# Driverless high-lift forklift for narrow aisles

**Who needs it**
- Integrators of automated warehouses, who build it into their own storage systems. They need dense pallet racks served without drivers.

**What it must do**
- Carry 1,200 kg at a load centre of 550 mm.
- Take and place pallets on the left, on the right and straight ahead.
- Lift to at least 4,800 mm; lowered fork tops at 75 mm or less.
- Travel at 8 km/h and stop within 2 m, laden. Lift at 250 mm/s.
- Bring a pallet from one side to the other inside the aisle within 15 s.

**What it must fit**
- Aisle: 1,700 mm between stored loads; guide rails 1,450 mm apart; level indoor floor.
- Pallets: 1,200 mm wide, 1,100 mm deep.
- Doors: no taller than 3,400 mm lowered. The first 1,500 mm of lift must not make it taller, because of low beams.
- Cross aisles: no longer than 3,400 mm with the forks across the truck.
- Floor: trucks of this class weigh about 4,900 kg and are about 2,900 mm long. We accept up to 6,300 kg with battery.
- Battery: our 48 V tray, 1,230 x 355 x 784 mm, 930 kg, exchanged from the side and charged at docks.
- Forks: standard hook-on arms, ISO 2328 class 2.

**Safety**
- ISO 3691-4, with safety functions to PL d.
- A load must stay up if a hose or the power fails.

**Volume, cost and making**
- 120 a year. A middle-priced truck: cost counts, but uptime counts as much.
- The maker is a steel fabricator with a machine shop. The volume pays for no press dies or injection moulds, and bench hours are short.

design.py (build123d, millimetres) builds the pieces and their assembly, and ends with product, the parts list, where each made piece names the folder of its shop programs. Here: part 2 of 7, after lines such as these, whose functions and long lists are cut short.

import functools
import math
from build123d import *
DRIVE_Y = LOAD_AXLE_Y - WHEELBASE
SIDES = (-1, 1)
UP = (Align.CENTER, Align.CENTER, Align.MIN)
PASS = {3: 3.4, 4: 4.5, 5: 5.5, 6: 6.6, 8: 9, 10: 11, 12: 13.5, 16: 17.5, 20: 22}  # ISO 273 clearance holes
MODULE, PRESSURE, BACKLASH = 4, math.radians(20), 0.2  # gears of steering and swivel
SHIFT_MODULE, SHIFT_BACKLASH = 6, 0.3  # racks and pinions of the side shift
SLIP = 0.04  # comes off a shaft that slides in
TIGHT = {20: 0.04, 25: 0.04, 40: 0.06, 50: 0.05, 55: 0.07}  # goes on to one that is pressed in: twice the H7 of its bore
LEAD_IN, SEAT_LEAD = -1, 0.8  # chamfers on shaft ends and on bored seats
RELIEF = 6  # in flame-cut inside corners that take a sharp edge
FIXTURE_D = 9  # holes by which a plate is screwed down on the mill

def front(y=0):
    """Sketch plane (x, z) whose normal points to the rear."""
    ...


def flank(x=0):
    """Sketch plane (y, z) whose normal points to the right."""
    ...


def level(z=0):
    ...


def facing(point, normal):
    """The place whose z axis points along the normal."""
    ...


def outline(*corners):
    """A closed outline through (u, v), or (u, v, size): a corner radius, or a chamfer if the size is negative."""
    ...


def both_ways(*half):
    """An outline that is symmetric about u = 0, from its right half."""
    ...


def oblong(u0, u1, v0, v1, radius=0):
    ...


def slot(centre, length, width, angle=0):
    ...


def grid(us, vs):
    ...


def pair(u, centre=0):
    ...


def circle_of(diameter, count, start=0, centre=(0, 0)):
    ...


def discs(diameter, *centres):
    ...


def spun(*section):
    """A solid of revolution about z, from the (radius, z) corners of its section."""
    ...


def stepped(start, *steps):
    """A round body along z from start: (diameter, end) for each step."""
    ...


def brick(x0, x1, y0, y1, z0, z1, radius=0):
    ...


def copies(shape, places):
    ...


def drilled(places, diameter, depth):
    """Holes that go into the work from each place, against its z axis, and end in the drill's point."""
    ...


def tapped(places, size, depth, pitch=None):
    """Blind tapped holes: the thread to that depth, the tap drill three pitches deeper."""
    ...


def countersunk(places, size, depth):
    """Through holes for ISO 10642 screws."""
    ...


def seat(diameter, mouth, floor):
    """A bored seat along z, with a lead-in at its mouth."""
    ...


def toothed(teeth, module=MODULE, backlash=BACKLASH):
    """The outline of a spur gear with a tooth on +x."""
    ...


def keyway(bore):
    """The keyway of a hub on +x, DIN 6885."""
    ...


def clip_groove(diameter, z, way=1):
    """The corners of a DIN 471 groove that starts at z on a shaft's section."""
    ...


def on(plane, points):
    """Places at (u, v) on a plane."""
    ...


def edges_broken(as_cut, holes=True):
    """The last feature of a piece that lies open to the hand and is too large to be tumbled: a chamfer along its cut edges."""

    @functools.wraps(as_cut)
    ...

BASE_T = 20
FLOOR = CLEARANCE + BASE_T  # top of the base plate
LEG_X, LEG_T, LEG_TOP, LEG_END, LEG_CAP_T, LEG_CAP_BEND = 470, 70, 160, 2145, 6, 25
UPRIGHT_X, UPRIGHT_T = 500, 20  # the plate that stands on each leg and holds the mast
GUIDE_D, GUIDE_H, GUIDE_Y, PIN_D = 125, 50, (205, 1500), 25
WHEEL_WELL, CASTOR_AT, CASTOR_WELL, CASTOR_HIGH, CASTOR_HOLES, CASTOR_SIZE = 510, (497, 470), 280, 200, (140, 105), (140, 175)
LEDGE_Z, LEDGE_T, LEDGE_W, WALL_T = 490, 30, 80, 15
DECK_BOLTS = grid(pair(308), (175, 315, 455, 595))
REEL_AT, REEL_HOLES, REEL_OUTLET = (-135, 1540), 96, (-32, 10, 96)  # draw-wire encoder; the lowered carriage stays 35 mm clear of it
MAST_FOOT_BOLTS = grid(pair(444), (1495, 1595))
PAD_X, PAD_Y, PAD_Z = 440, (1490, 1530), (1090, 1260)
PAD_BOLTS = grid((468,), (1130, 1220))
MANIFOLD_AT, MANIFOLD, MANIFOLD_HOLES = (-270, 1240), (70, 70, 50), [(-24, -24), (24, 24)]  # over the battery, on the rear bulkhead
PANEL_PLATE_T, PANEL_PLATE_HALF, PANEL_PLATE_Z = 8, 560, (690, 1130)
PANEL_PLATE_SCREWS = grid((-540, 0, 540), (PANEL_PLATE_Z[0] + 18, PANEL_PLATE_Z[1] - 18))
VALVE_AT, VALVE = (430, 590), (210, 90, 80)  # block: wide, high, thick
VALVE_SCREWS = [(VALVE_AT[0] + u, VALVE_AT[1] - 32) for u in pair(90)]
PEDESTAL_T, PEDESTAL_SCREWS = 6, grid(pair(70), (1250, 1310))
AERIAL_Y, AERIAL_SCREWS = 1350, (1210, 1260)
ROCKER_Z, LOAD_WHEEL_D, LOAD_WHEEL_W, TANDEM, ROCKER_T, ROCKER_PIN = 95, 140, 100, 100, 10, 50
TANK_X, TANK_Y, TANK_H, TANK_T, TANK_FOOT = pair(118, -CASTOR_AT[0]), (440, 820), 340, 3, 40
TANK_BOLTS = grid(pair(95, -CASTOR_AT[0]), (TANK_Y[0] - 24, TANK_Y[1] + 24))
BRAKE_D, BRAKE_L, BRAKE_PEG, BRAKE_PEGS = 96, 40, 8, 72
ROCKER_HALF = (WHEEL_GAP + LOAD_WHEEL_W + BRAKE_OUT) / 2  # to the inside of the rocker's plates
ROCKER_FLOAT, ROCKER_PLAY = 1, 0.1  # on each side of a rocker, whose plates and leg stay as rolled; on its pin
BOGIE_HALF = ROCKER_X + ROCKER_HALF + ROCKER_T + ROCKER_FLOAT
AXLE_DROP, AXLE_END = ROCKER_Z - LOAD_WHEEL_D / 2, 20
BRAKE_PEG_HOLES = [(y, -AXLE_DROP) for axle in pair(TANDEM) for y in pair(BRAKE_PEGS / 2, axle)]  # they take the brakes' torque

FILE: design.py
def make_rocker_plate():
    end = TANDEM + BRAKE_D / 2
    with BuildPart() as plate:
        with BuildSketch(flank()):
            add(both_ways((end, -AXLE_DROP - 24, 20), (end, 0, 20), (0, 50, 60)))
            add(discs(ROCKER_PIN) + discs(AXLE_END, *grid(pair(TANDEM), (-AXLE_DROP,))), mode=Mode.SUBTRACT)
            add(discs(BRAKE_PEG, *BRAKE_PEG_HOLES), mode=Mode.SUBTRACT)
        extrude(amount=ROCKER_T)
    return plate.part


def make_wheel_axle():
    end, seat, journal = ROCKER_HALF + ROCKER_T, (AXLE_END + TIGHT[AXLE_END]) / 2, (PIN_D - SLIP) / 2
    with BuildPart() as axle:
        with BuildSketch(Plane.XZ):
            add(outline((0, -end), (seat, -end, LEAD_IN), (seat, -ROCKER_HALF), (journal, -ROCKER_HALF, LEAD_IN / 2), (journal, ROCKER_HALF, LEAD_IN / 2),
                        (seat, ROCKER_HALF), (seat, end, LEAD_IN), (0, end)))
        revolve(axis=Axis.Z)
    return axle.part


def make_rocker_pin():
    """Pressed into the leg; a rocker turns on each end, which it bends with 150 MPa at most."""
    tight, journal, end = (ROCKER_PIN + TIGHT[ROCKER_PIN]) / 2, (ROCKER_PIN - ROCKER_PLAY) / 2, BOGIE_HALF + 7
    groove = [(min(r, journal), z) for r, z in clip_groove(ROCKER_PIN, BOGIE_HALF)]
    half = [(tight, LEG_T / 2 - 2), (journal, LEG_T / 2), *groove, (journal, end, LEAD_IN), (0, end)]
    with BuildPart() as pin:
        with BuildSketch(Plane.XZ):
            add(outline(*[(r, -z, *edge) for r, z, *edge in reversed(half)], *half))
        revolve(axis=Axis.Z)
    return pin.part


GUIDE_LIFT = 3  # of the guide roller's core above the base plate


def make_guide_pin():
    top = GUIDE_LIFT + GUIDE_H + 2.1
    with BuildPart() as pin:
        with BuildSketch(Plane.XZ):
            groove = [(min(r, (PIN_D - SLIP) / 2), z) for r, z in clip_groove(PIN_D, top)]
            add(outline((0, -BASE_T), ((PIN_D + TIGHT[PIN_D]) / 2, -BASE_T, LEAD_IN), ((PIN_D + TIGHT[PIN_D]) / 2, 0), (17, 0), (17, GUIDE_LIFT),
                        ((PIN_D - SLIP) / 2, GUIDE_LIFT),
                        *groove, ((PIN_D - SLIP) / 2, top + 5, LEAD_IN), (0, top + 5)))
        revolve(axis=Axis.Z)
    return pin.part


# ---------------------------------------------------------------- drive and steering
WHEEL_D, WHEEL_W = 380, 165
DECK_Z, DECK_T, DECK_SEAT = LEDGE_Z + LEDGE_T, 25, 5
SLEW_BORE, SLEW_OD, SLEW_H, SLEW_TRACK, SLEW_IN, SLEW_OUT, SLEW_BOLTS = 210, 380, 40, 297, 240, 350, 12
SLEW_Z = DECK_Z + DECK_SEAT - SLEW_H
RING_TEETH, PINION_TEETH, RING_T, SHIM_T = 105, 21, 30, 3
RING_Z = SLEW_Z - SHIM_T - RING_T
STEER_Y = MODULE * (RING_TEETH + PINION_TEETH) / 2  # from the steering axis
STEER_SHAFT, STEER_PINION_L, STEER_FACE, STEER_HUB = 32, 70, 34, 56
STEER_PINION_Z = RING_Z - 2
# gearmotors: flange, bolt circle, bolt, pilot, reducer's diameter and length, motor's diameter and length
STEER_MOTOR = (130, 145, 8, 100, 115, 130, 100, 170)
SHIFT_MOTOR = (160, 175, 10, 110, 142, 230, 130, 300)
SWIVEL_MOTOR = (160, 175, 10, 110, 142, 225, 100, 180)
FLANGE_T = 14
DECK_FIXTURE, RING_FIXTURE = grid(pair(240), (-170, 290)), circle_of(330, 6)


def motor_bolts(motor, centre=(0, 0)):
    return circle_of(motor[1], 4, 45, centre)


def make_drive_deck():
    half = max(x for x, _ in DECK_BOLTS) + 27
    with BuildPart() as deck:
        with BuildSketch():
            add(both_ways((half - 90, -225, 30), (half, -175, 30), (half, STEER_Y + 85, 30)))
            add(discs(SLEW_TRACK + 19) + discs(STEER_MOTOR[3], (0, STEER_Y)) + discs(STEER_MOTOR[2], *motor_bolts(STEER_MOTOR, (0, STEER_Y))), mode=Mode.SUBTRACT)
            add(discs(PASS[16], *[(x, y - DRIVE_Y) for x, y in DECK_BOLTS]) + discs(PASS[12], *circle_of(SLEW_OUT, SLEW_BOLTS, 15)) + discs(FIXTURE_D, *DECK_FIXTURE),
                mode=Mode.SUBTRACT)
        extrude(amount=DECK_T)
        add(seat(SLEW_OD + 0.1, 0, DECK_SEAT), mode=Mode.SUBTRACT)  # for the slewing bearing
    return deck.part


def make_ring_gear():
    with BuildPart() as gear:
        with BuildSketch():
            add(toothed(RING_TEETH))
            add(discs(SLEW_BORE) + discs(PASS[12], *circle_of(SLEW_IN, SLEW_BOLTS)) + discs(FIXTURE_D, *RING_FIXTURE), mode=Mode.SUBTRACT)
        extrude(amount=RING_T)
    return gear.part


def make_ring_shim():
    with BuildPart() as shim:
        with BuildSketch():
            Circle(SLEW_TRACK / 2 - 9)
            add(discs(SLEW_BORE + 1) + discs(PASS[12], *circle_of(SLEW_IN, SLEW_BOLTS)), mode=Mode.SUBTRACT)
        extrude(amount=SHIM_T)
    return shim.part


def spur_gear(teeth, bore, face, length, hub, **cut):
    with BuildPart() as gear:
        with BuildSketch():
            add(toothed(teeth, **cut))
        extrude(amount=face)
        add(spun((0, face), (hub / 2, face), (hub / 2, length, LEAD_IN), (0, length)))
        add(spun((0, 0), (bore / 2 + 1, 0), (bore / 2, 1), (bore / 2, length - 1), (bore / 2 + 1, length), (0, length)), mode=Mode.SUBTRACT)
        with BuildSketch():
            add(keyway(bore))
        extrude(amount=length, mode=Mode.SUBTRACT)
    return gear.part


def make_steering_pinion():
    return spur_gear(PINION_TEETH, STEER_SHAFT, STEER_FACE, STEER_PINION_L, STEER_HUB)


# ---------------------------------------------------------------- hydraulics and electrics
TANK_W, TANK_L = TANK_X[1] - TANK_X[0], TANK_Y[1] - TANK_Y[0]
TANK_FLOOR, TANK_LID_T, SUCTION_Z, DRAIN_AT = 10, 6, 95, (50, 40)
FILLER_Y, RELIEF_Y, FILTER_Y = -110, 90, -20
RIM_T, RIM_W, GASKET_T = 8, 30, 2
LID_Z, LID_HALF = TANK_H + RIM_T + GASKET_T, (TANK_W / 2 + 8, TANK_L / 2 + 5)
LID_SCREWS = grid(pair(TANK_W / 2 - 13), (*pair(TANK_L / 2 - 15), *pair(58))) + grid((0,), pair(TANK_L / 2 - 15))
DROP_Z, DROP_WALL, STRAINER = 60, 2, 24  # the returns end far under the lowest oil level; M24 x 1.5
BOSS_D, BOSS_H, TANK_HOLE = 38, 17, 30
SUCTION_HOSE_D = 40  # its 30 mm bore goes over the spigots of tank and pump
PORT, FINE = 20, 1.5  # M20 x 1.5 ports; the 22 mm collars have the same pitch


def make_tank_shell():
    """The floor and the inner side."""
    half, floor = TANK_W / 2, TANK_FLOOR + TANK_T
    with BuildPart() as shell:
        with BuildSketch(front(TANK_L / 2 - TANK_T)):
            add(outline((TANK_T - half, TANK_FLOOR), (half, TANK_FLOOR, 2 * TANK_T), (half, TANK_H), (half - TANK_T, TANK_H), (half - TANK_T, floor, TANK_T),
                        (TANK_T - half, floor)))
        extrude(amount=TANK_L - 2 * TANK_T)
        add(drilled(on(flank(half), [(TANK_L / 2 - 70, SUCTION_Z), DRAIN_AT]), TANK_HOLE, 6), mode=Mode.SUBTRACT)
    return shell.part


def make_tank_side():
    with BuildPart() as side:
        with BuildSketch(flank(-TANK_W / 2)):
            add(oblong(*pair(TANK_L / 2 - TANK_T), TANK_FLOOR - 4, TANK_H))
        extrude(amount=TANK_T)
    return side.part


def make_tank_end():
    with BuildPart() as end:
        with BuildSketch(flank(-TANK_W / 2 - 4)):
            add(outline((0, TANK_H), (0, 0, 2 * TANK_T), (TANK_T + TANK_FOOT, 0), (TANK_T + TANK_FOOT, TANK_T), (TANK_T, TANK_T, TANK_T), (TANK_T, TANK_H)))
        extrude(amount=TANK_W + 8)
        add(drilled(on(level(TANK_T), [(x + CASTOR_AT[0], y - TANK_Y[1] + TANK_T) for x, y in TANK_BOLTS if y > TANK_Y[1]]), PASS[10], 6), mode=Mode.SUBTRACT)
    return end.part


def tank_frame(hole, thick):
    with BuildPart() as frame:
        with BuildSketch():
            RectangleRounded(2 * LID_HALF[0], 2 * LID_HALF[1], 8)
            RectangleRounded(2 * (LID_HALF[0] - RIM_W), 2 * (LID_HALF[1] - RIM_W), 15, mode=Mode.SUBTRACT)
            add(discs(hole, *LID_SCREWS), mode=Mode.SUBTRACT)
        extrude(amount=thick)
    return frame.part


def make_tank_rim():
    return tank_frame(6, RIM_T)


def make_tank_gasket():
    return tank_frame(PASS[6], GASKET_T)


def make_tank_lid():
    """It is screwed on, so that the tank can be cleaned."""
    with BuildPart() as lid:
        with BuildSketch():
            RectangleRounded(2 * LID_HALF[0], 2 * LID_HALF[1], 8)
            add(discs(TANK_HOLE, *grid((0,), (FILLER_Y, RELIEF_Y, FILTER_Y))) + discs(PASS[6], *LID_SCREWS), mode=Mode.SUBTRACT)
        extrude(amount=TANK_LID_T)
    return lid.part


def make_drop_pipe():
    with BuildPart() as pipe:
        with BuildSketch():
            Circle(TANK_HOLE / 2)
            Circle(TANK_HOLE / 2 - DROP_WALL, mode=Mode.SUBTRACT)
        extrude(amount=LID_Z + TANK_LID_T - TANK_T - DROP_Z)
    return pipe.part


def make_suction_spigot():
    with BuildPart() as spigot:
        with BuildSketch(Plane.XZ):
            bore = (STRAINER - FINE) / 2
            add(outline((STRAINER / 2, -TANK_T), (TANK_HOLE / 2 - 0.1, -TANK_T), (TANK_HOLE / 2 - 0.1, 0), (19, 0), (19, 5), (15, 5), (15, 22, LEAD_IN), (bore, 22), (bore, 9),
                        (STRAINER / 2, 9)))
        revolve(axis=Axis.Z)
    return spigot.part


def make_tank_boss():
    with BuildPart() as boss:
        with BuildSketch(Plane.XZ):
            add(outline((PORT / 2, -TANK_T), (TANK_HOLE / 2 - 0.1, -TANK_T), (TANK_HOLE / 2 - 0.1, 0), (BOSS_D / 2, 0), (BOSS_D / 2, BOSS_H, LEAD_IN),
                        (PORT / 2, BOSS_H)))
        revolve(axis=Axis.Z)
    return boss.part


VALVE_PITCH, VALVE_GALLERY = 45, 14
VALVE_X = [(k - 1.5) * VALVE_PITCH for k in range(4)]  # hand, lowering, check and relief valve
# Two-port cavity with the M20 x 1.5 thread and the reamed 15 H7 seal land of ISO 7789: depths of thread, side port, annulus, land and nose gallery
LAND_D, CAVITY_THREAD, CAVITY_PORT, CAVITY_RING, CAVITY_LAND, CAVITY_NOSE = 15, 14, 24, 30, 44, 58
NOSE_GALLERY, RAM_GALLERY, SENSOR_PORT = 12, 10.5, 12  # the sensor's port is M12 x 1.5, ISO 9974


def valve_drillings():
    """Place, diameter and depth of each oil way."""
    half, high = VALVE[0] / 2, VALVE[1] / 2
    cavity = ((PORT - FINE, CAVITY_RING), (LAND_D, CAVITY_LAND), (NOSE_GALLERY - 2, CAVITY_NOSE))
    return ([(place, *step) for place in valve_seats() for step in cavity] + [(gallery_end(side), NOSE_GALLERY, half - VALVE_X[2] + 6) for side in SIDES]
            + [(sensor_port(), RAM_GALLERY, half + VALVE_X[2])] + [(place, NOSE_GALLERY - 2, high) for place in valve_ports()])


def make_valve_block():
    """z is out from the bulkhead. From the right, the pump's gallery reaches the noses of relief and check valve, so that the relief valve holds no load.
    The rams' gallery joins the annuli of check, lowering and hand valve; the noses of the last two lead to the tank, on the left."""
    wide, high, thick = VALVE
    with BuildPart() as block:
        Box(wide, high, thick, align=UP)
        add(drilled(on(level(thick), [(x - VALVE_AT[0], z - VALVE_AT[1]) for x, z in VALVE_SCREWS]), PASS[8], thick + 1), mode=Mode.SUBTRACT)
        for place, diameter, depth in valve_drillings():
            add(drilled([place], diameter, depth), mode=Mode.SUBTRACT)
        add(tapped(valve_seats(), PORT, CAVITY_THREAD, FINE) + tapped(pipe_ports(), PORT, 16, FINE), mode=Mode.SUBTRACT)
        add(tapped([sensor_port()], SENSOR_PORT, 12, FINE), mode=Mode.SUBTRACT)
    return block.part


def gallery_end(side):
    return facing((side * VALVE[0] / 2, 0, VALVE[2] - CAVITY_NOSE), (side, 0, 0))


def sensor_port():
    return facing((-VALVE[0] / 2, 0, VALVE[2] - CAVITY_PORT), (-1, 0, 0))


def valve_seats():
    return on(level(VALVE[2]), grid(VALVE_X, (0,)))


def valve_ports():
    return [facing((x, VALVE[1] / 2, VALVE[2] - CAVITY_PORT), (0, 1, 0)) for x in (0, VALVE_X[3])]


def pipe_ports():
    """To the rams, from the relief valve, to the tank, from the pump."""
    return valve_ports() + [gallery_end(side) for side in SIDES]


def manifold_ports():
    """From the valve block, and to the free-lift, the left and the right ram."""
    wide, _, thick = MANIFOLD
    return [facing((0, 0, 0), (0, 0, -1)), facing((0, 0, thick), (0, 0, 1)), *[facing((s * wide / 2, 0, thick / 2), (s, 0, 0)) for s in SIDES]]


def make_manifold():
    wide, high, thick = MANIFOLD
    with BuildPart() as block:
        Box(wide, high, thick, align=UP)
        add(drilled(on(level(thick), MANIFOLD_HOLES), PASS[8], thick + 1), mode=Mode.SUBTRACT)
        add(drilled(manifold_ports()[1::2], VALVE_GALLERY, wide + 1), mode=Mode.SUBTRACT)
        add(tapped(manifold_ports(), PORT, 16, FINE), mode=Mode.SUBTRACT)
    return block.part


# modules on the controller plate: x, z, wide, high, deep, power terminals
MODULES = {"Steering controller": (-420, 820, 170, 140, 60, 3), "Traction controller": (-180, 820, 230, 180, 85, 5), "Contactor": (60, 880, 70, 110, 75, 2),
           "Second contactor": (-20, 880, 70, 110, 75, 2), "Main fuse": (160, 880, 60, 120, 40, 2), "Charge fuse": (525, 1015, 60, 120, 40, 2),
           "Branch fuses": (70, 770, 200, 90, 45, 5), "Charge contactor": (490, 880, 70, 110, 75, 2),
           "Pump controller": (320, 820, 230, 180, 85, 5), "Computer": (-400, 1015, 230, 140, 65), "Safety controller": (-170, 1015, 200, 110, 90),
           "Converter": (235, 1015, 170, 110, 55, 2), "Radio": (430, 1015, 120, 90, 35)}
MODULE_FOOT, MODULE_EAR = 5, 9
BOARD, BOARD_AT, BOARD_T, BOARD_HOLE_IN, STANDOFF = (140, 90), (20, 1015), 1.6, 5, 10
BOARD_SOCKETS = {"supply": (-45, -30), "left fan": (-15, -30), "right fan": (15, -30), "valve": (45, -30), "signal lamp": (58, 0),
                 "bus": (-45, 30), "left lamp": (-15, 30), "right lamp": (15, 30), "pressure": (45, 30)}


def module_holes(wide, high, centre=(0, 0)):
    return grid(pair(wide / 2 - MODULE_EAR, centre[0]), pair(high / 2 - MODULE_EAR, centre[1]))


def board_holes(centre=(0, 0)):
    return grid(pair(BOARD[0] / 2 - BOARD_HOLE_IN, centre[0]), pair(BOARD[1] / 2 - BOARD_HOLE_IN, centre[1]))


def module_screws():
    return [hole for x, z, wide, high, *_ in MODULES.values() for hole in module_holes(wide, high, (x, z))]


def make_controller_plate():
    with BuildPart() as plate:
        with BuildSketch(front()):
            add(oblong(*pair(PANEL_PLATE_HALF), *PANEL_PLATE_Z, 12))
            add(discs(PASS[8], *PANEL_PLATE_SCREWS) + discs(5, *module_screws()) + discs(3, *board_holes(BOARD_AT)), mode=Mode.SUBTRACT)
        extrude(amount=PANEL_PLATE_T)
    return plate.part


def make_interface_board():
    with BuildPart() as board:
        with BuildSketch():
            RectangleRounded(*BOARD, 3)
            add(discs(3.2, *board_holes()), mode=Mode.SUBTRACT)
        extrude(amount=BOARD_T)
    return board.part


PEDESTAL_TOP, PEDESTAL_HALF, PEDESTAL_WAIST, LIDAR_BACK, LIDAR_HOLES = 1790, 100, (55, 1665), 78, 124


@edges_broken
def make_lidar_pedestal():
    bend, foot, reach = 8, PEDESTAL_SCREWS[0][1] - 20, LIDAR_BACK + 56
    with BuildPart() as pedestal:
        with BuildSketch(flank(-PEDESTAL_HALF)):
            add(outline((0, foot), (PEDESTAL_T, foot), (PEDESTAL_T, PEDESTAL_TOP, bend + PEDESTAL_T), (-reach, PEDESTAL_TOP), (-reach, PEDESTAL_TOP - PEDESTAL_T),
                        (0, PEDESTAL_TOP - PEDESTAL_T, bend)))
        extrude(amount=2 * PEDESTAL_HALF)
        with BuildSketch(front(PEDESTAL_T)):
            add([outline((s * PEDESTAL_HALF, PEDESTAL_TOP - 45), (s * PEDESTAL_WAIST[0], PEDESTAL_WAIST[1], 40), (s * PEDESTAL_HALF, 1480), (s * 2 * PEDESTAL_HALF, 1600))
                 for s in SIDES])
            add([slot((x, z), 70, 26, 90) for x, z in grid(pair(27), (1525, 1620))] + discs(PASS[8], *PEDESTAL_SCREWS))
        extrude(amount=PEDESTAL_T, mode=Mode.SUBTRACT)
        add(drilled(on(level(PEDESTAL_TOP), grid(pair(LIDAR_HOLES / 2), (-LIDAR_BACK,))), 6, 8) + drilled(on(level(PEDESTAL_TOP), [(0, -LIDAR_BACK)]), 20, 8),
            mode=Mode.SUBTRACT)
    return pedestal.part


AERIAL_Z, AERIAL_ARM, AERIAL_OUT, AERIAL_T, AERIAL_L = 1490, 205, 28, 6, 245


def make_aerial_bracket():
    bend, foot = 8, AERIAL_SCREWS[0] - 20
    with BuildPart() as bracket:
        with BuildSketch(front(22)):
            add(outline((0, foot), (AERIAL_T, foot), (AERIAL_T, AERIAL_Z, bend + AERIAL_T), (-AERIAL_ARM, AERIAL_Z), (-AERIAL_ARM, AERIAL_Z - AERIAL_T),
                        (0, AERIAL_Z - AERIAL_T, bend)))
        extrude(amount=44)
        add(drilled(on(flank(AERIAL_T), grid((0,), AERIAL_SCREWS)), PASS[8], 8), mode=Mode.SUBTRACT)
        add(drilled(on(level(AERIAL_Z), [(-AERIAL_OUT, 0), (25 - AERIAL_ARM, 0)]), PASS[12], 8), mode=Mode.SUBTRACT)
    return bracket.part


# ---------------------------------------------------------------- mast; a stage's pieces are drawn as it stands lowered, about the mast's middle
MAST_Y = 1540
MAIN_STROKE, MAIN_NOW, FREE_STROKE = 1750, 800, 900
BEAM_D, BEAM_W, BEAM_T, STAGE_GAP = 180, 55, 25, 4  # channel of all three stages
REAR = -BEAM_D / 2
OUTER_X = 420  # backs of the channels
MIDDLE_X, INNER_X, CARRIAGE_X = (OUTER_X - k * (BEAM_W + STAGE_GAP) for k in (1, 2, 3))
FOOT_T = 20
OUTER_Z, MIDDLE_Z, INNER_Z = (FLOOR + FOOT_T, 2630), (95, 2720), (95, 2595)
ROLLER_Z, INNER_ROLLER_Z, ROLLER_STUB = (160, 810), (160, 900), 50
# With the rated load out in a rack each stage carries 21 kNm sideways. The seams of the ties then stand under 125 MPa;
# at full height the mast gives 28 mm and 0.6 degrees, and the forks' tips sink 21 mm
# A tie: its lower and upper edge, and its wall. Those of the outer and the middle stage are hollow sections to EN 10210
TIE_D, TIE_CORNER, TIE_VENT = 80, 1.5, 8  # the corner's radius in walls
MIDDLE_DEPTH = 144  # from the channels to the backs of the ties
OUTER_TIES = ((2485, 2625, 12.5), (2030, 2190, 12.5))
THIN_TIE, THIN_TIE_T, THIN_DEPTH, THIN_GUSSET = (1550, 1610), 30, 206, (20, 200)  # a flat bar behind the lidar's pedestal; its gussets' thickness and height
MIDDLE_TOP_TIE, MIDDLE_HEAVY_TIE, MIDDLE_THIN_TIE = (2600, 2720, 10), (2180, 2300, 12.5), (750, 810, 8)
MIDDLE_TIES = [(low, low + 140, 10) for low in (110, 520, 1220, 1690)]
# The ties butt between two spines, one along each channel, which swell into a lobe at each tie
OUTER_SPINE_T, OUTER_SPINE_Z, OUTER_WAIST = 40, 1800, 100
SPINE_NECK, SPINE_LIP = 15, 6  # the lip stands behind the ties, for their seams
OUTER_DEPTH = MIDDLE_DEPTH + SPINE_LIP + STAGE_GAP + TIE_D
LOBE_LIP, LOBE_SHOULDER, LOBE_END = 15, 50, 100  # over and under a tie: at its back, before it, and at the neck
INNER_TIE, INNER_TIE_BACK, INNER_TIES = (45, 130), 20, (890, 1375)  # thick and high; behind the channels
INNER_TOP_TIE, INNER_LOW_TIE = 1870, (420, 590)
TIE_WINDOWS, WINDOW_RIM, WINDOW_R = ((2000, 2170), (2300, 2485)), 20, 60  # they leave three bars of the top tie
HAUNCH, HAUNCH_TOE = (45, 100, 90), 8  # wide, long, radius: the inner ties' ends spread further along the flanges, to ease their seams
TIE_POST, TIE_POST_X = (50, 12), (-140, 0, 140)  # three bars in the upper window
STIFFENER, STIFFENER_Z = (40, 40), (450, 2620)  # on the back of each outer channel: high and thick
STOP_T = 20  # of the plates that keep the rollers in their channels
INNER_FOOT, FOOT_GUSSET = (238, 298), (70, 130)
STRIP_W, STRIP_T, STRIP_Z = 40, 3, (135, 2585)  # hard tracks for the thrust rollers, which press with up to 35 kN
MIDDLE_STRIP_Z = (STRIP_Z[0], MIDDLE_Z[1] - 10)
TIE_HOLE_X, TIE_HOLE_D = 177, 40
HEAD_T = 25
RAM_X, RAM_Y, RAM_OD, RAM_BORE, RAM_ROD, RAM_TOP = OUTER_X + 18, REAR - 38, 60, 50, 40, 2660
FREE_Y, FREE_OD, FREE_BORE, FREE_ROD, FREE_TOP = 18, 80, 70, 50, 1520  # it needs less pressure than the main rams, and so runs out first
SPIGOT = 25  # at the rams' ends
CHAIN_D, MAIN_CHAIN_X, FREE_CHAIN_X = 20, 274, 140  # the chains' thickness and places
CHAIN_R, MAIN_CHAIN_R, ANCHOR_OFF = 60, 114, 27  # their radii on the crosshead and over the ties; from an anchor to the face that holds it
SHEAVE_Y, SHEAVE_Z = REAR - OUTER_DEPTH - ANCHOR_OFF + MAIN_CHAIN_R, MIDDLE_Z[1] + HEAD_T + MAIN_CHAIN_R + 15
SHEAVE_RIM, SHEAVE_W, SHEAVE_PIN, SHEAVE_BEARING = 3, 46, 40, (80, 30.2)  # the rim stands that far over the chain's middle; bearing 3208
SHEAVE_OFF, BLOCK_T, BLOCK_W, COLLAR = 28, 60, 80, 50  # middle of a sheave from the face of its block
CROSS_PIN, CROSS_PIN_IN = (8, 70), 40  # ISO 8752, through each sheave pin and its block
KEEPER_Z, MAIN_KEEPER_Z = (radius + 24 for radius in (CHAIN_R, MAIN_CHAIN_R))  # a screw over each sheave keeps a slack chain on it
PULLEY_X, PULLEY_BORE, PULLEY_SHOULDER, PULLEY_LUG_T, PULLEY_GROOVE = 135, 16, 30, 20, 24  # on shoulder screws ISO 7379 16 x 30
PULLEY_FLOAT = 0.6
PULLEY_W = PULLEY_SHOULDER - PULLEY_FLOAT
PULLEY_R, PULLEY_OD, CABLE_PULLEY_OD = 120, 252, 140  # a DN 10 hose to EN 857 2SC bends to 90, the leads to 7.5 diameters
PULLEY_Z, PULLEY_KEEPER = MIDDLE_Z[1] + HEAD_T + PULLEY_OD / 2 + 9, PULLEY_OD / 2 + 10
CROSSHEAD_Z, CROSSHEAD_LOW, CROSSHEAD_TOP, CROSSHEAD_D = 1640, 40, 100, 70  # its sheaves; under and over them
ANCHOR_PLATE_T, STEADY_Z = 25, 1400


def channel(heights, stubs=()):
    """Back on x = 0, flanges toward -x."""
    with BuildPart() as beam:
        with BuildSketch(level(heights[0])):
            add(oblong(-BEAM_W, 0, REAR, -REAR))
            add(oblong(-BEAM_W, -BEAM_T, REAR + BEAM_T, -REAR - BEAM_T), mode=Mode.SUBTRACT)
        extrude(amount=heights[1] - heights[0])
        if stubs:
            add(copies(stepped(-BEAM_T, (ROLLER_STUB, 0)), on(flank(), grid((0,), stubs))), mode=Mode.SUBTRACT)
    return beam.part


CAP_SCREWS = grid((-BEAM_T / 2,), pair(55))


def make_outer_channel():
    with BuildPart() as beam:
        add(channel(OUTER_Z))
        add(tapped(on(level(OUTER_Z[1]), CAP_SCREWS), 8, 20), mode=Mode.SUBTRACT)
    return beam.part


def make_middle_channel():
    return channel(MIDDLE_Z, ROLLER_Z)


@edges_broken
def make_inner_channel():
    with BuildPart() as beam:
        add(channel(INNER_Z, INNER_ROLLER_Z))
        add(tapped(on(level(INNER_Z[1]), CAP_SCREWS), 10, 24), mode=Mode.SUBTRACT)
    return beam.part


def make_roller_stop():
    """Screwed over a channel once the next stage is in it: whatever the chains do, no roller can leave at the top (ISO 3691-1)."""
    with BuildPart() as stop:
        with BuildSketch():
            add(oblong(-BEAM_W, 0, *pair(BEAM_D / 2 - 12), 5))
            add(discs(PASS[10], *CAP_SCREWS), mode=Mode.SUBTRACT)
        extrude(amount=STOP_T)
    return stop.part


@edges_broken
def make_mast_stiffener():
    """It runs on through the lug by which the mast is bolted to the chassis."""
    (high, thick), (start, end), lug = STIFFENER, STIFFENER_Z, UPRIGHT_X - 3
    edge = OUTER_X + high
    with BuildPart() as rib:
        with BuildSketch(front(thick / 2)):
            add(outline((OUTER_X, start), (OUTER_X + 10, start), (edge, start + 200, 300), (edge, PAD_Z[0] - 190, 300), (lug, PAD_Z[0], 60), (lug, PAD_Z[1], 60),
                        (edge, PAD_Z[1] + 300, 300), (edge, end, 15), (OUTER_X, end)))
            add(discs(PASS[20], *PAD_BOLTS), mode=Mode.SUBTRACT)
        extrude(amount=thick)
    return rib.part


def track(heights):
    """On the inside of a channel's web."""
    with BuildPart() as strip:
        with BuildSketch(flank(-BEAM_T - STRIP_T)):
            add(oblong(*pair(STRIP_W / 2), *heights, 10))
        extrude(amount=STRIP_T)
    return strip.part


@edges_broken
def make_wear_strip():
    return track(STRIP_Z)


@edges_broken
def make_middle_strip():
    return track(MIDDLE_STRIP_Z)


def box_tie(back, depth, tie, holes=()):
    """Between the spines of the channels whose backs lie at that x; holes: diameter, x, and how far under the top. One without holes has a vent."""
    high, wall, middle = tie[1] - tie[0], tie[2], TIE_D / 2 - depth
    with BuildPart() as tube:
        with BuildSketch(flank()):
            with Locations((middle, high / 2)):
                RectangleRounded(TIE_D, high, TIE_CORNER * wall)
                RectangleRounded(TIE_D - 2 * wall, high - 2 * wall, (TIE_CORNER - 1) * wall, mode=Mode.SUBTRACT)
        extrude(amount=back - BEAM_W, both=True)
        for diameter, x, down in holes:
            add(drilled(on(front(-depth), [(x, high - down)]), diameter, TIE_D + 1), mode=Mode.SUBTRACT)
        if not holes:
            add(drilled([facing((0, middle, 0), (0, 0, -1))], TIE_VENT, wall + 1), mode=Mode.SUBTRACT)
    return tube.part

def three_holes(down):
    return [(TIE_HOLE_D, -TIE_HOLE_X, down), (25, 0, down), (TIE_HOLE_D, TIE_HOLE_X, down)]


@edges_broken
def make_outer_top_tie():
    return box_tie(OUTER_X, OUTER_DEPTH, OUTER_TIES[0], three_holes(55))


@edges_broken
def make_outer_tie():
    return box_tie(OUTER_X, OUTER_DEPTH, OUTER_TIES[1], [(30, 0, 50), (25, TIE_HOLE_X, 50)])


@edges_broken
def make_middle_top_tie():
    return box_tie(MIDDLE_X, MIDDLE_DEPTH, MIDDLE_TOP_TIE, three_holes(60))


def make_middle_heavy_tie():
    return box_tie(MIDDLE_X, MIDDLE_DEPTH, MIDDLE_HEAVY_TIE)


def make_middle_tie():
    return box_tie(MIDDLE_X, MIDDLE_DEPTH, MIDDLE_TIES[0])


def make_middle_thin_tie():
    return box_tie(MIDDLE_X, MIDDLE_DEPTH, MIDDLE_THIN_TIE)


def make_outer_thin_tie():
    with BuildPart() as bar:
        with BuildSketch():
            add(oblong(*pair(OUTER_X - BEAM_W), -THIN_DEPTH, THIN_TIE_T - THIN_DEPTH))
        extrude(amount=THIN_TIE[1] - THIN_TIE[0])
    return bar.part


def make_outer_gusset():
    """From a channel's rear flange at y = 0 to the thin tie."""
    (thick, tall), back = THIN_GUSSET, -THIN_DEPTH - SPINE_LIP
    low, high = pair(tall / 2, sum(THIN_TIE) / 2)
    with BuildPart() as plate:
        with BuildSketch(flank()):
            add(outline((0, low), (0, high), (-HAUNCH_TOE, high), (back, THIN_TIE[1] + SPINE_LIP), (back, THIN_TIE[0] - SPINE_LIP), (-HAUNCH_TOE, low)))
        extrude(amount=thick)
    return plate.part


@edges_broken
def make_outer_spine():
    """It stands on a channel's rear flange at y = 0."""
    back, (upper, lower) = -OUTER_DEPTH - SPINE_LIP, OUTER_TIES
    with BuildPart() as spine:
        with BuildSketch(flank()):
            add(outline((0, OUTER_SPINE_Z), (-SPINE_NECK, OUTER_SPINE_Z), (back, lower[0] - LOBE_LIP, 20), (back, lower[1] + LOBE_LIP, 20),
                        (-OUTER_WAIST, (lower[1] + upper[0]) / 2, 80), (back, upper[0] - LOBE_LIP, 20), (back, OUTER_Z[1]), (0, OUTER_Z[1])))
        extrude(amount=OUTER_SPINE_T)
    return spine.part


@edges_broken
def make_middle_spine():
    """It stands on a channel's rear flange at y = 0."""
    back, ties = -MIDDLE_DEPTH - SPINE_LIP, sorted([*MIDDLE_TIES, MIDDLE_THIN_TIE, MIDDLE_HEAVY_TIE, MIDDLE_TOP_TIE])
    side = lambda z, way: [(back - 1, z + way * LOBE_LIP), (TIE_D - MIDDLE_DEPTH + 10, z + way * LOBE_SHOULDER, 40), (-SPINE_NECK, z + way * LOBE_END, 60)]
    with BuildPart() as spine:
        with BuildSketch(flank()):
            add(oblong(back, 0, *MIDDLE_Z))
            add([outline(*side(lower[1], 1), *side(upper[0], -1)[::-1]) for lower, upper in zip(ties, ties[1:]) if upper[0] - lower[1] > 2 * LOBE_END], mode=Mode.SUBTRACT)
        extrude(amount=BEAM_W)
    return spine.part


def haunch(z, way):
    """The corners of an inner tie's end, from its edge at z to the toe on the flange."""
    (wide, long, radius), half = HAUNCH, INNER_X - BEAM_W
    return [(half - wide, z, radius), (half - HAUNCH_TOE, z + way * long), (half, z + way * long)]


def inner_tie(thick, high, top=False, holes=()):
    """Between the tips of the rear flanges; its back lies on y = 0."""
    with BuildPart() as bar:
        with BuildSketch(front(thick)):
            add(both_ways(*haunch(0, -1), *([(INNER_X - BEAM_W, high)] if top else haunch(high, 1)[::-1])))
            if holes:
                add(holes, mode=Mode.SUBTRACT)
        extrude(amount=thick)
    return bar.part


@edges_broken
def make_inner_tie():
    return inner_tie(*INNER_TIE)


@edges_broken
def make_inner_top_tie():
    windows = [oblong(*pair(INNER_X - BEAM_W - WINDOW_RIM), low - INNER_TOP_TIE, high - INNER_TOP_TIE, WINDOW_R) for low, high in TIE_WINDOWS]
    return inner_tie(INNER_TIE[0], INNER_Z[1] - INNER_TOP_TIE, top=True, holes=windows)


def make_inner_low_tie():
    """The free-lift ram's oil pipe passes through it."""
    low, high = INNER_LOW_TIE
    return inner_tie(BEAM_T, high - low, holes=discs(30, (0, ram_port(FREE_OD, FREE_PISTON_Z).position.Z - low)))


def make_tie_post():
    with BuildPart() as post:
        with BuildSketch():
            Rectangle(*TIE_POST)
        extrude(amount=TIE_WINDOWS[1][1] - TIE_WINDOWS[1][0])
    return post.part


def make_foot_gusset():
    """Under the inner foot, it backs the channel's end where the lower roller stands."""
    wide, long = FOOT_GUSSET
    with BuildPart() as plate:
        with BuildSketch(front(BEAM_T / 2)):
            add(outline((0, 0), (-wide, 0), (-wide, -HAUNCH_TOE), (-wide / 2, -long / 3, 100), (-HAUNCH_TOE, -long), (0, -long)))
        extrude(amount=BEAM_T)
    return plate.part


def make_mast_foot():
    with BuildPart() as foot:
        with BuildSketch():
            add(oblong(OUTER_X - BEAM_W - 14, LEG_X - 2, RAM_Y - 42, -REAR + 4, 10))
            add(discs(SPIGOT + 0.5, (RAM_X, RAM_Y)) + discs(PASS[20], *[(x, y - MAST_Y) for x, y in MAST_FOOT_BOLTS if x > 0]), mode=Mode.SUBTRACT)
        extrude(amount=FOOT_T)
    return foot.part


RAM_CAP_T = 12


def make_ram_cap():
    """Screwed on the end of an outer channel; it steadies the ram."""
    with BuildPart() as cap:
        with BuildSketch():
            out = RAM_X - OUTER_X + 40
            add(outline((-44, RAM_Y - 44, 40), (out, RAM_Y - 44, 40), (out, REAR, 30), (10, REAR + 40, 30), (10, -REAR - 15, 8), (-BEAM_T - 2, -REAR - 15, 8),
                        (-BEAM_T - 2, REAR + 15, 3), (-44, REAR + 15, 8)))
            add(discs(RAM_OD + 0.5, (RAM_X - OUTER_X, RAM_Y)) + discs(PASS[8], *CAP_SCREWS) + discs(80, (-BEAM_T - 36, 0)), mode=Mode.SUBTRACT)
        extrude(amount=RAM_CAP_T)
    return cap.part


def make_anchor_lug():
    """Welded to a face on y = 0, it holds a chain anchor."""
    with BuildPart() as lug:
        with BuildSketch():
            add(both_ways((28, -62, 20), (52, 0)))
            add(discs(PASS[20], (0, -ANCHOR_OFF)), mode=Mode.SUBTRACT)
        extrude(amount=ANCHOR_PLATE_T)
    return lug.part


HOSE_OFF = 33  # from the inner channels to the hose, which passes behind their ties
PULLEY_Y = REAR - HOSE_OFF - PULLEY_R


@edges_broken
def make_head_plate():
    with BuildPart() as plate:
        with BuildSketch():
            (back, ahead), gate = pair(BLOCK_W / 2 + 6, SHEAVE_Y), INNER_X + 2 * STAGE_GAP
            add(both_ways((MAIN_CHAIN_X + SHEAVE_OFF + BLOCK_T + 20, back, 30), (RAM_X + 36, RAM_Y - 26, 40), (RAM_X + 36, REAR + 10, 40), (MIDDLE_X + 14, -REAR, 10),
                          (MIDDLE_X - BEAM_T + 1, -REAR), (MIDDLE_X - BEAM_T + 1, REAR + 10, 8), (gate, REAR + 10, 8), (gate, ahead, 8)))
            add(discs(SPIGOT + 0.5, *grid(pair(RAM_X), (RAM_Y,))) + discs(10, *[(s * (MIDDLE_X + x), y) for s in SIDES for x, y in CAP_SCREWS]), mode=Mode.SUBTRACT)
        extrude(amount=HEAD_T)
    return plate.part


def make_sheave_block():
    rise = SHEAVE_Z - MIDDLE_Z[1] - HEAD_T
    with BuildPart() as block:
        with BuildSketch(flank()):
            add(both_ways((BLOCK_W / 2, -rise), (BLOCK_W / 2, 20, 40), (16, MAIN_KEEPER_Z + 16, 14)))
        extrude(amount=BLOCK_T)
        add(seat(SHEAVE_PIN, 0, BLOCK_T).moved(facing((0, 0, 0), (1, 0, 0))), mode=Mode.SUBTRACT)
        add(drilled(on(front(-BLOCK_W / 2), [(CROSS_PIN_IN, 0)]), CROSS_PIN[0], BLOCK_W), mode=Mode.SUBTRACT)
        add(tapped([facing((0, 0, MAIN_KEEPER_Z), (-1, 0, 0))], 12, 22), mode=Mode.SUBTRACT)
    return block.part


def make_pulley_lug():
    """It carries a pulley and, over it, the keeper."""
    foot, middle = MIDDLE_Z[1] + HEAD_T - PULLEY_Z, SHEAVE_Y - 10 - PULLEY_Y
    with BuildPart() as lug:
        with BuildSketch(flank()):
            add(outline((middle - 32, foot), (middle + 32, foot), (20, 20, 100), (16, PULLEY_KEEPER + 16, 14), (-16, PULLEY_KEEPER + 16, 14), (-20, -10, 100)))
            add(discs(12, (0, 0), (0, PULLEY_KEEPER)), mode=Mode.SUBTRACT)  # M12
        extrude(amount=PULLEY_LUG_T)
    return lug.part


SHEAVE_SEAT = SHEAVE_OFF - SHEAVE_BEARING[1] / 2  # the bearing's shoulder, from the block
SHEAVE_PIN_END = SHEAVE_OFF + SHEAVE_W / 2 + 3


def make_sheave_pin():
    tail, seat = (SHEAVE_PIN + TIGHT[SHEAVE_PIN]) / 2, SHEAVE_PIN / 2
    with BuildPart() as pin:
        with BuildSketch(Plane.XZ):
            add(outline((0, 1 - BLOCK_T), (tail, 1 - BLOCK_T, LEAD_IN), (tail, 0), (COLLAR / 2, 0), (COLLAR / 2, SHEAVE_SEAT), (seat, SHEAVE_SEAT),
                        *clip_groove(SHEAVE_PIN, SHEAVE_SEAT + SHEAVE_BEARING[1]), (seat, SHEAVE_PIN_END, LEAD_IN), (0, SHEAVE_PIN_END)))
        revolve(axis=Axis.Z)
        add(tapped([Pos(0, 0, SHEAVE_PIN_END)], 12, 22), mode=Mode.SUBTRACT)  # for a cable pulley
        add(drilled(on(flank(COLLAR / 2), [(0, -CROSS_PIN_IN)]), CROSS_PIN[0], COLLAR), mode=Mode.SUBTRACT)
    return pin.part


RING_CLIP = (83.5, 2.5)  # DIN 472, 80: groove, thickness


def chain_sheave(radius):
    half, tread, rim, bore, seat = SHEAVE_W / 2, radius - CHAIN_D / 2, radius + SHEAVE_RIM, SHEAVE_BEARING[0] / 2, SHEAVE_BEARING[1] / 2
    with BuildPart() as sheave:
        with BuildSketch(Plane.XZ):
            add(outline((bore - 5, -half), (rim, -half, LEAD_IN), (rim, 5 - half), (tread, 5 - half), (tread, half - 5), (rim, half - 5), (rim, half, LEAD_IN),
                        (bore, half, LEAD_IN), (bore, seat + RING_CLIP[1] + 0.15), (RING_CLIP[0] / 2, seat + RING_CLIP[1] + 0.15), (RING_CLIP[0] / 2, seat), (bore, seat),
                        (bore, -seat), (bore - 5, -seat)))
        revolve(axis=Axis.Z)
    return sheave.part


def make_sheave():
    return chain_sheave(CHAIN_R)


def make_main_sheave():
    return chain_sheave(MAIN_CHAIN_R)


HOSE_D, LEAD_D, LEAD_PITCH = 16, 7.5, 7.8  # oil lines; the mast's three leads, which lie side by side
MAST_GLAND, CAMERA_GLAND, UNION = 32, 16, 22  # M32, M16 and M22 x 1.5
HOLD_T, HOLD_Z = 12, (OUTER_TIES[0][0] + 25, INNER_LOW_TIE[1] - 22)  # where hose and leads are held on the outer and the inner stage
CABLE_X = FREE_CHAIN_X - SHEAVE_OFF + SHEAVE_PIN_END + PULLEY_SHOULDER / 2  # of the pulley on the crosshead


def pulley(tread, outside):
    half, bore, wall = PULLEY_W / 2, PULLEY_BORE / 2 + 0.05, PULLEY_GROOVE / 2
    with BuildPart() as wheel:
        with BuildSketch(Plane.XZ):
            add(outline((bore, -half), (outside / 2, -half, LEAD_IN), (outside / 2, -wall), (tread, -wall), (tread, wall), (outside / 2, wall), (outside / 2, half, LEAD_IN),
                        (bore, half)))
        revolve(axis=Axis.Z)
    return wheel.part


def make_hose_pulley():
    return pulley(PULLEY_R - HOSE_D / 2, PULLEY_OD)


def make_cable_pulley():
    return pulley(CHAIN_R - LEAD_D / 2, CABLE_PULLEY_OD)


LEAD_R = PULLEY_R - (HOSE_D - LEAD_D) / 2  # of the leads on a hose pulley


def holder(hose, leads):
    """Welded to a face on y = 0, it holds the hose's union and the leads' gland at those distances."""
    half, back = PULLEY_X + 32, -max(hose, leads) - 22
    with BuildPart() as plate:
        with BuildSketch():
            add(both_ways((PULLEY_X - 60, -25, 10), (PULLEY_X - 32, back, 15), (half, back, 15), (half, 0)))
            add(discs(UNION + 0.5, (-PULLEY_X, -hose)) + discs(MAST_GLAND, (PULLEY_X, -leads)), mode=Mode.SUBTRACT)
        extrude(amount=HOLD_T)
    return plate.part


@edges_broken
def make_hose_bracket():
    return holder(*[REAR - OUTER_DEPTH - PULLEY_Y + radius for radius in (PULLEY_R, LEAD_R)])


def make_hose_lug():
    return holder(*[REAR - PULLEY_Y - radius for radius in (PULLEY_R, LEAD_R)])


@edges_broken
def make_inner_foot():
    """Carries the free-lift ram, and hangs on the two main chains."""
    inside, back = INNER_X - BEAM_W, SHEAVE_Y + MAIN_CHAIN_R - 22
    with BuildPart() as foot:
        with BuildSketch():
            add(both_ways((INNER_X - 2, back, 15), (INNER_X - 2, REAR), (inside, REAR), (inside, REAR + BEAM_T), (CARRIAGE_X - 45, REAR + 28, 40), (50, FREE_Y + 48, 40)))
            add(discs(PASS[20], *grid(pair(MAIN_CHAIN_X), (SHEAVE_Y + MAIN_CHAIN_R,))) + discs(SPIGOT, (0, FREE_Y)), mode=Mode.SUBTRACT)
            add(discs(RELIEF, *grid(pair(inside), (REAR,))), mode=Mode.SUBTRACT)
        extrude(amount=INNER_FOOT[1] - INNER_FOOT[0])
    return foot.part


@edges_broken
def make_ram_steady():
    """Holds the free-lift ram's barrel and the fixed ends of its chains."""
    with BuildPart() as steady:
        with BuildSketch():
            add(both_ways((CARRIAGE_X - BRACKET_T - 5, REAR - INNER_TIE_BACK + INNER_TIE[0]), (CARRIAGE_X - BRACKET_T - 5, FREE_Y - CHAIN_R + 30, 15),
                          (75, FREE_Y - CHAIN_R + 30, 20), (58, FREE_Y + 58, 45)))
            add(discs(FREE_OD + 0.5, (0, FREE_Y)) + discs(PASS[20], *grid(pair(FREE_CHAIN_X), (FREE_Y - CHAIN_R,))) + discs(MAST_GLAND, (CABLE_X, FREE_Y - CHAIN_R)),
                mode=Mode.SUBTRACT)
        extrude(amount=ANCHOR_PLATE_T)
    return steady.part


def make_crosshead():
    half = FREE_CHAIN_X - SHEAVE_OFF
    with BuildPart() as head:
        with BuildSketch(level(-CROSSHEAD_LOW)):
            Rectangle(2 * half, CROSSHEAD_D)
        extrude(amount=CROSSHEAD_LOW + CROSSHEAD_TOP)
        add(copies(seat(SHEAVE_PIN, 0, -BLOCK_T), [facing((s * half, 0, 0), (s, 0, 0)) for s in SIDES]), mode=Mode.SUBTRACT)
        add(drilled(on(front(-CROSSHEAD_D / 2), grid(pair(half - CROSS_PIN_IN), (0,))), CROSS_PIN[0], CROSSHEAD_D), mode=Mode.SUBTRACT)
        add(tapped([facing((s * half, 0, KEEPER_Z), (s, 0, 0)) for s in SIDES], 12, 22), mode=Mode.SUBTRACT)
        add(stepped(-CROSSHEAD_LOW, (SPIGOT, HEAD_T - CROSSHEAD_LOW), (PASS[12], CROSSHEAD_TOP)), mode=Mode.SUBTRACT)
    return head.part


ANCHOR_L, CLEVIS_D, CLEVIS_H = 155, 40, 55
STAND_OFF = 81  # one anchor of each chain stands this far off its plate, between nuts, and can be drawn in by 65 as the chain wears
CLEVIS_PIN, CLEVIS_EYE, CLEVIS_SLOT, CLEVIS_SLOT_X, CLEVIS_DEEP = 8, 45.5, 7, 6.7, 20  # for the two pairs of inner plates of leaf chain BL 644, ISO 4347


def make_chain_anchor():
    """An M20 stud with a comb for the leaf chain; the comb starts at z = 0."""
    with BuildPart() as anchor:
        with BuildSketch(Plane.XZ):
            add(outline((0, -ANCHOR_L), (10, -ANCHOR_L, -1.5), (10, -6), (8.2, -6), (8.2, 0), (CLEVIS_D / 2, 0), (CLEVIS_D / 2, CLEVIS_H, LEAD_IN), (0, CLEVIS_H)))
        revolve(axis=Axis.Z)
        add([brick(*pair(CLEVIS_SLOT / 2, x), *pair(CLEVIS_D), CLEVIS_H - CLEVIS_DEEP, CLEVIS_H) for x in pair(CLEVIS_SLOT_X)], mode=Mode.SUBTRACT)
        add(drilled(on(flank(CLEVIS_D / 2), [(0, CLEVIS_EYE)]), CLEVIS_PIN, CLEVIS_D), mode=Mode.SUBTRACT)
    return anchor.part


# ---------------------------------------------------------------- shift frame: y from its rear face, z from its lower edge
# Frame and head hang on the mast's load side, where they can come down to the floor
FRAME_Y, FRAME_LOW = MAST_Y + 105, 170
FRAME_Z = FRAME_LOW + 2 * FREE_STROKE + 2 * MAIN_NOW
FRAME_HALF, FRAME_H, FRAME_T, END_T = 745, 470, 20, 10
WINDOWS = ((-80, 80), (345, 420), (515, FRAME_HALF + 30))  # in the back plate, mirrored
SILL_T, SILL_END = 20, 230
RAIL_Y, RAIL_W, RAIL_H, RAIL_T = 115, 160, 55, 20
FLANGE_STRIP_T, ROLLER_PLAY, TROLLEY_PLAY = 5.8, 0.6, 0.7  # hard, ground tracks for the trolley's rollers; the play of the mast's rollers, and theirs
RAIL_TOP = SILL_T + RAIL_H
RACK, RACK_TEETH, SHIFT_TEETH = 50, 75, 20
RACK_Y = RAIL_Y + RAIL_W / 2
RACK_HALF = RACK_TEETH * math.pi * SHIFT_MODULE / 2
RACK_SCREWS, RACK_PINS = grid([190 * (k - 3.5) for k in range(8)], (RACK_Y + 17,)), grid((*pair(190), *pair(570)), (RACK_Y + 17,))
SPRING_PIN = (8, 40)  # ISO 8752
BRACKET_T, CARRIAGE_ROLLERS = 30, (0, 550)
END_SCREWS = grid(pair((RAIL_W - RAIL_T) / 2, RAIL_Y), (RAIL_H / 2,))
BUFFER_AT, LIMIT_AT, BUFFER_L = (RAIL_Y + 10, 235), (RAIL_Y + 10, 165), 50
ROLLER_WINDOW, OVERRUN = (114, 42, 123), 10  # in the end plates, for the leading rollers: wide, from z to z; the buffers give that far to a hard stop
SENSOR_PITCH = 1  # barrel sensors M12 and M8, IEC 60947-5-2
LIMIT_BACK = 30  # of the switch behind the buffer's face, more than the buffer gives
HOOP_HALF, HOOP_H, HOOP_D, HOOP_Y, HOOP_BEND = 442, 205, 25, 45, 50
# The forks' face reaches 850 to each side, in an aisle of 1,700 between the stored loads. A pallet 1,200 deep comes 80 clear of them,
# and one of 1,100 x 1,200 turns between them with 30 to spare on each side
SHIFT, SHIFT_NOW = 640, 600
SHIFT_RANGE = pair(SHIFT, -SHIFT_NOW)
# The drag chain lies in a tray on the lower rail. Its bend moves half as far as the head, and stays 20 mm short of the left end plate
TRAY, DRAG, DRAG_R = (40, 20, 3), 30, 100  # channel section; the chain's height and its radius
DRAG_W, DRAG_Y, DRAG_Z = TRAY[0] - 2 * TRAY[2] - 0.5, FRAME_T + TRAY[0] / 2, RAIL_TOP + TRAY[2] + DRAG / 2
DRAG_FIXED, DRAG_MOVING, DRAG_BEND = 110, 35, 10
DRAG_HOLES = grid((-14, 2), (25,))
DUCT_AT = ((FRAME_T + RAIL_Y - RAIL_W / 2) / 2, RAIL_TOP - 10)  # the limit switches' leads lie between back plate and rail
BOX_AT, BOX, BOX_HOLES, FRAME_WAY = (222, 140), (124, 120, 40), 150, (245, 44)  # junction box; height and size of the leads' hole
# Slack-chain switches, under the outer top tie and on the back plate: each reaches through its plate and presses on the links' edges, the way the chain folds
SLACK_Z, SLACK_HOLES, SLACK_WAY, SWITCH_LUG = (OUTER_TIES[0][0] - 45, 350), 50, 20, (44, 8, 85)
SLACK_REACH = FRAME_T + ANCHOR_OFF  # from a switch's foot to the middle of its chain
WIRE_LUG = (20, 6)  # flat bar on the left roller bracket, for the height encoder's wire


def slack_holes(x, z):
    return discs(SLACK_WAY, (x, z)) + discs(5, *grid((x,), pair(SLACK_HOLES / 2, z)))  # M5


def make_switch_lug():
    wide, thick, high = SWITCH_LUG
    with BuildPart() as lug:
        with BuildSketch(front()):
            add(both_ways((wide / 2, -high, 8), (wide / 2, 0)))
            add(slack_holes(0, SLACK_Z[0] - OUTER_TIES[0][0]), mode=Mode.SUBTRACT)
        extrude(amount=thick)
    return lug.part


def make_wire_lug():
    """About the wire."""
    (wide, thick), root = WIRE_LUG, BRACKET_T - CARRIAGE_X - REEL_AT[0] - REEL_OUTLET[0]
    with BuildPart() as lug:
        with BuildSketch():
            add(outline((root, -wide / 2), (wide / 2, -wide / 2, 6), (wide / 2, wide / 2, 6), (root, wide / 2)))
            Circle(2, mode=Mode.SUBTRACT)  # M4, for the wire's end
        extrude(amount=thick)
    return lug.part


@edges_broken
def make_frame_plate():
    with BuildPart() as plate:
        with BuildSketch(front(FRAME_T)):
            add(oblong(*pair(FRAME_HALF), 0, FRAME_H))
            add([oblong(*sorted((s * x0, s * x1)), RAIL_TOP + 8, FRAME_H - RAIL_TOP - 8, 10) for x0, x1 in WINDOWS for s in SIDES], mode=Mode.SUBTRACT)
            add([hole for x in pair(FREE_CHAIN_X) for hole in slack_holes(x, SLACK_Z[1])], mode=Mode.SUBTRACT)
            add(discs(5, *grid(pair(BOX_HOLES / 2, BOX_AT[0]), BOX_AT[1:]), *[(DRAG_FIXED + x, DRAG_Z + z) for x, z in DRAG_HOLES])
                + discs(FRAME_WAY[1], (CABLE_X, FRAME_WAY[0])), mode=Mode.SUBTRACT)
        extrude(amount=FRAME_T)
    return plate.part


def make_roller_bracket():
    back, low, high = MAST_Y - FRAME_Y - 52, CARRIAGE_ROLLERS[0] - 48, CARRIAGE_ROLLERS[1] + 48
    with BuildPart() as bracket:
        with BuildSketch(flank()):
            add(outline((0, 0), (0, FRAME_H), (back + 70, high, 40), (back, high, 40), (back, low, 40), (back + 80, low, 40)))
            add(discs(ROLLER_STUB, *grid((MAST_Y - FRAME_Y,), CARRIAGE_ROLLERS)), mode=Mode.SUBTRACT)
        extrude(amount=BRACKET_T)
    return bracket.part


@edges_broken
def make_sill():
    """The flat bar under a rail and its rack."""
    with BuildPart() as sill:
        with BuildSketch():
            add(oblong(*pair(FRAME_HALF), FRAME_T, SILL_END))
            add(discs(SPRING_PIN[0], *RACK_PINS), mode=Mode.SUBTRACT)
        extrude(amount=SILL_T)
        add(countersunk([Pos(x, y) * Rot(180, 0, 0) for x, y in RACK_SCREWS], 10, SILL_T), mode=Mode.SUBTRACT)
    return sill.part


def make_rail():
    with BuildPart() as rail:
        with BuildSketch(flank(-FRAME_HALF)):
            add(oblong(*pair(RAIL_W / 2), 0, RAIL_H))
            add(oblong(*pair(RAIL_W / 2 - RAIL_T), RAIL_T, RAIL_H), mode=Mode.SUBTRACT)
        extrude(amount=2 * FRAME_HALF)
        add(tapped([facing((s * FRAME_HALF, y - RAIL_Y, z), (s, 0, 0)) for s in SIDES for y, z in END_SCREWS], 10, 24), mode=Mode.SUBTRACT)
    return rail.part


def make_rail_strip():
    with BuildPart() as strip:
        with BuildSketch():
            RectangleRounded(2 * FRAME_HALF - 10, STRIP_W, 10)
        extrude(amount=STRIP_T)
    return strip.part


def make_flange_strip():
    with BuildPart() as strip:
        with BuildSketch(front(FLANGE_STRIP_T / 2)):
            add(oblong(*pair(FRAME_HALF), RAIL_T, RAIL_H))
        extrude(amount=FLANGE_STRIP_T)
    return strip.part


def make_chain_tray():
    wide, high, wall = TRAY
    with BuildPart() as tray:
        with BuildSketch(flank()):
            add(oblong(*pair(wide / 2), 0, high))
            add(oblong(*pair(wide / 2 - wall), wall, high), mode=Mode.SUBTRACT)
        extrude(amount=FRAME_HALF + DRAG_FIXED - 25)
    return tray.part


def make_rack():
    """Back on y = 0, a gap on x = 0."""
    pitch, line, flank_run = math.pi * SHIFT_MODULE, RACK - SHIFT_MODULE, math.tan(PRESSURE)
    wide = pitch / 4 + SHIFT_BACKLASH / 2
    gap = both_ways((wide - 1.25 * SHIFT_MODULE * flank_run, line - 1.25 * SHIFT_MODULE), (wide + (SHIFT_MODULE + 1) * flank_run, RACK + 1))
    with BuildPart() as rack:
        with BuildSketch():
            add(oblong(*pair(RACK_HALF), 0, RACK))
            add(copies(gap, [Pos((k - RACK_TEETH // 2) * pitch, 0) for k in range(RACK_TEETH)]), mode=Mode.SUBTRACT)
            add(discs(10, *[(x, y - RACK_Y) for x, y in RACK_SCREWS]) + discs(SPRING_PIN[0], *[(x, y - RACK_Y) for x, y in RACK_PINS]), mode=Mode.SUBTRACT)
        extrude(amount=RACK)
    return rack.part


def end_screws():
    return [(y, z) for y, up in END_SCREWS for z in (SILL_T + up, FRAME_H - SILL_T - up)]


@edges_broken
def make_end_plate():
    with BuildPart() as plate:
        with BuildSketch(flank()):
            add(oblong(0, RACK_Y + 12, 0, FRAME_H, 10))
            add(discs(PASS[10], *end_screws(), BUFFER_AT) + discs(12, LIMIT_AT) + discs(14, DUCT_AT), mode=Mode.SUBTRACT)
            wide, low, high = ROLLER_WINDOW
            add([oblong(*pair(wide / 2, RAIL_Y), *heights, 6) for heights in ((low, high), (FRAME_H - high, FRAME_H - low))], mode=Mode.SUBTRACT)
        extrude(amount=END_T)
    return plate.part


def make_guard_hoop():
    with BuildPart() as hoop:
        with BuildLine(Plane.XZ) as path:
            FilletPolyline((-HOOP_HALF, 0), (-HOOP_HALF, HOOP_H), (HOOP_HALF, HOOP_H), (HOOP_HALF, 0), radius=HOOP_BEND)
        with BuildSketch(Plane((-HOOP_HALF, 0, 0))):
            Circle(HOOP_D / 2)
            Circle(HOOP_D / 2 - 2.5, mode=Mode.SUBTRACT)
        sweep(path=path.line)
    return hoop.part


# ---------------------------------------------------------------- head: y from the pinion shaft, z from the shift frame's lower edge
PINION_R = SHIFT_MODULE * SHIFT_TEETH / 2
PINION_Y = RACK_Y + RACK - SHIFT_MODULE + PINION_R  # in the shift frame
SWIVEL_Y = 2545  # in the truck: forks at their widest pass the legs by 25, a 1200 pallet the racks by 55
ARM = SWIVEL_Y - FRAME_Y - PINION_Y
GEAR_TEETH, GEAR_L, GEAR_HUB = 44, 60, 90
SWIVEL_PINION_Y = ARM - MODULE * (GEAR_TEETH + PINION_TEETH) / 2
ARM_HALF, ARM_T, CHEEK_T = 80, 40, 15
HEAD_HALF = ARM_HALF + CHEEK_T
ARM_Z = (RAIL_TOP + STAGE_GAP, FRAME_H - RAIL_TOP - STAGE_GAP)  # outer faces of the two arm plates
# A roller carries 31 kN of the weight, and 76 kN if the drive pushes with its peak against the load ahead; at the drive's rated force none lifts off its track
TROLLEY_Y, TROLLEY_X, TROLLEY_STUB, TROLLEY_EYE, TROLLEY_POST = RAIL_Y - PINION_Y, 90, 60, 50, (110, 70, 6)  # the eye: radius of the plate round a stub
SHAFT_D, PINION_SEAT, JOURNAL, SHAFT_MID, SHAFT_BEARING = 40, 55, 60, 70, (110, 28)  # bearing 22212
SHAFT_SEAT = SHAFT_BEARING[1] + 0.2  # the outer rings slide in their seats, and the shaft has end float
PINION_FACE, PINION_L, PINION_HUB = 40, 58, 62
SHIFT_FACE, SHIFT_HUB = 50, 78
PIVOT_D, PIVOT_OD, PIVOT_T, PIVOT_COLLAR, GEAR_BORE, NUT_THREAD = 70, 125, 26.25, 85, 60, 55  # bearing 30214, locknut KM 11
CAP_OD, CAP_T, CAP_CIRCLE, CAP_SPIGOT, SEAL_OD, SEAL_T = 180, 12, 154, 3.5, 90, 10
CAP_SHIM = 0.5  # chosen at assembly from 0.1 to 1, so that the taper bearings have no play
CONE_Z = (ARM_Z[0] - CAP_SHIM + CAP_SPIGOT + PIVOT_T, ARM_Z[1] + CAP_SHIM - CAP_SPIGOT - PIVOT_T)  # backs of the two cones
EAR_T, EAR_Z = 55, (ARM_Z[0] + ARM_T + 2, ARM_Z[1] - ARM_T - 2)
GEAR_Z = ARM_Z[1] + PINION_L - PINION_FACE
TOP_Z, TOP_T = FRAME_H + 20, 20  # the motor deck
CHEEK_Y = (RACK_Y + RACK + 4 - PINION_Y, ARM - 135)
TOP_SCREWS, TOP_PINS = (grid(pair(ARM_HALF + CHEEK_T / 2), ys) for ys in ((20, 160, 300, 440), (90, 370)))
WEB_Y = 290
PAD_AT, SWIVEL_PAD = (ARM - 402, 216), (40, 30)  # the swivel's rubber stops, on both cheeks
MOTOR_FLOAT = 3  # round the shift gearmotor's pilot: it centres itself on the shaft before it is bolted down
DRIVE_AT, DRIVE_SIZE, HEAD_WAY = (142, 305), (150, 95, 150), (224, 44)  # servo drives; cable way
ENCODER_HOLES = 76
TROLLEY_FIXTURE, NOSE_FIXTURE = grid(pair(55), (-90, 120)), grid(pair(55), (ARM - 270, ARM - 110))
COWL_T, COWL_REAR, COWL_TOP, COWL_WINDOW = 2, -100, 945, 720
COWL_SCREWS = grid((30, 225, 420), (450,))
TOWER_W, TOWER_T, TOWER_TOP, TOWER_SCREWS = 175, 2, 1205, grid(pair(68), pair(68))
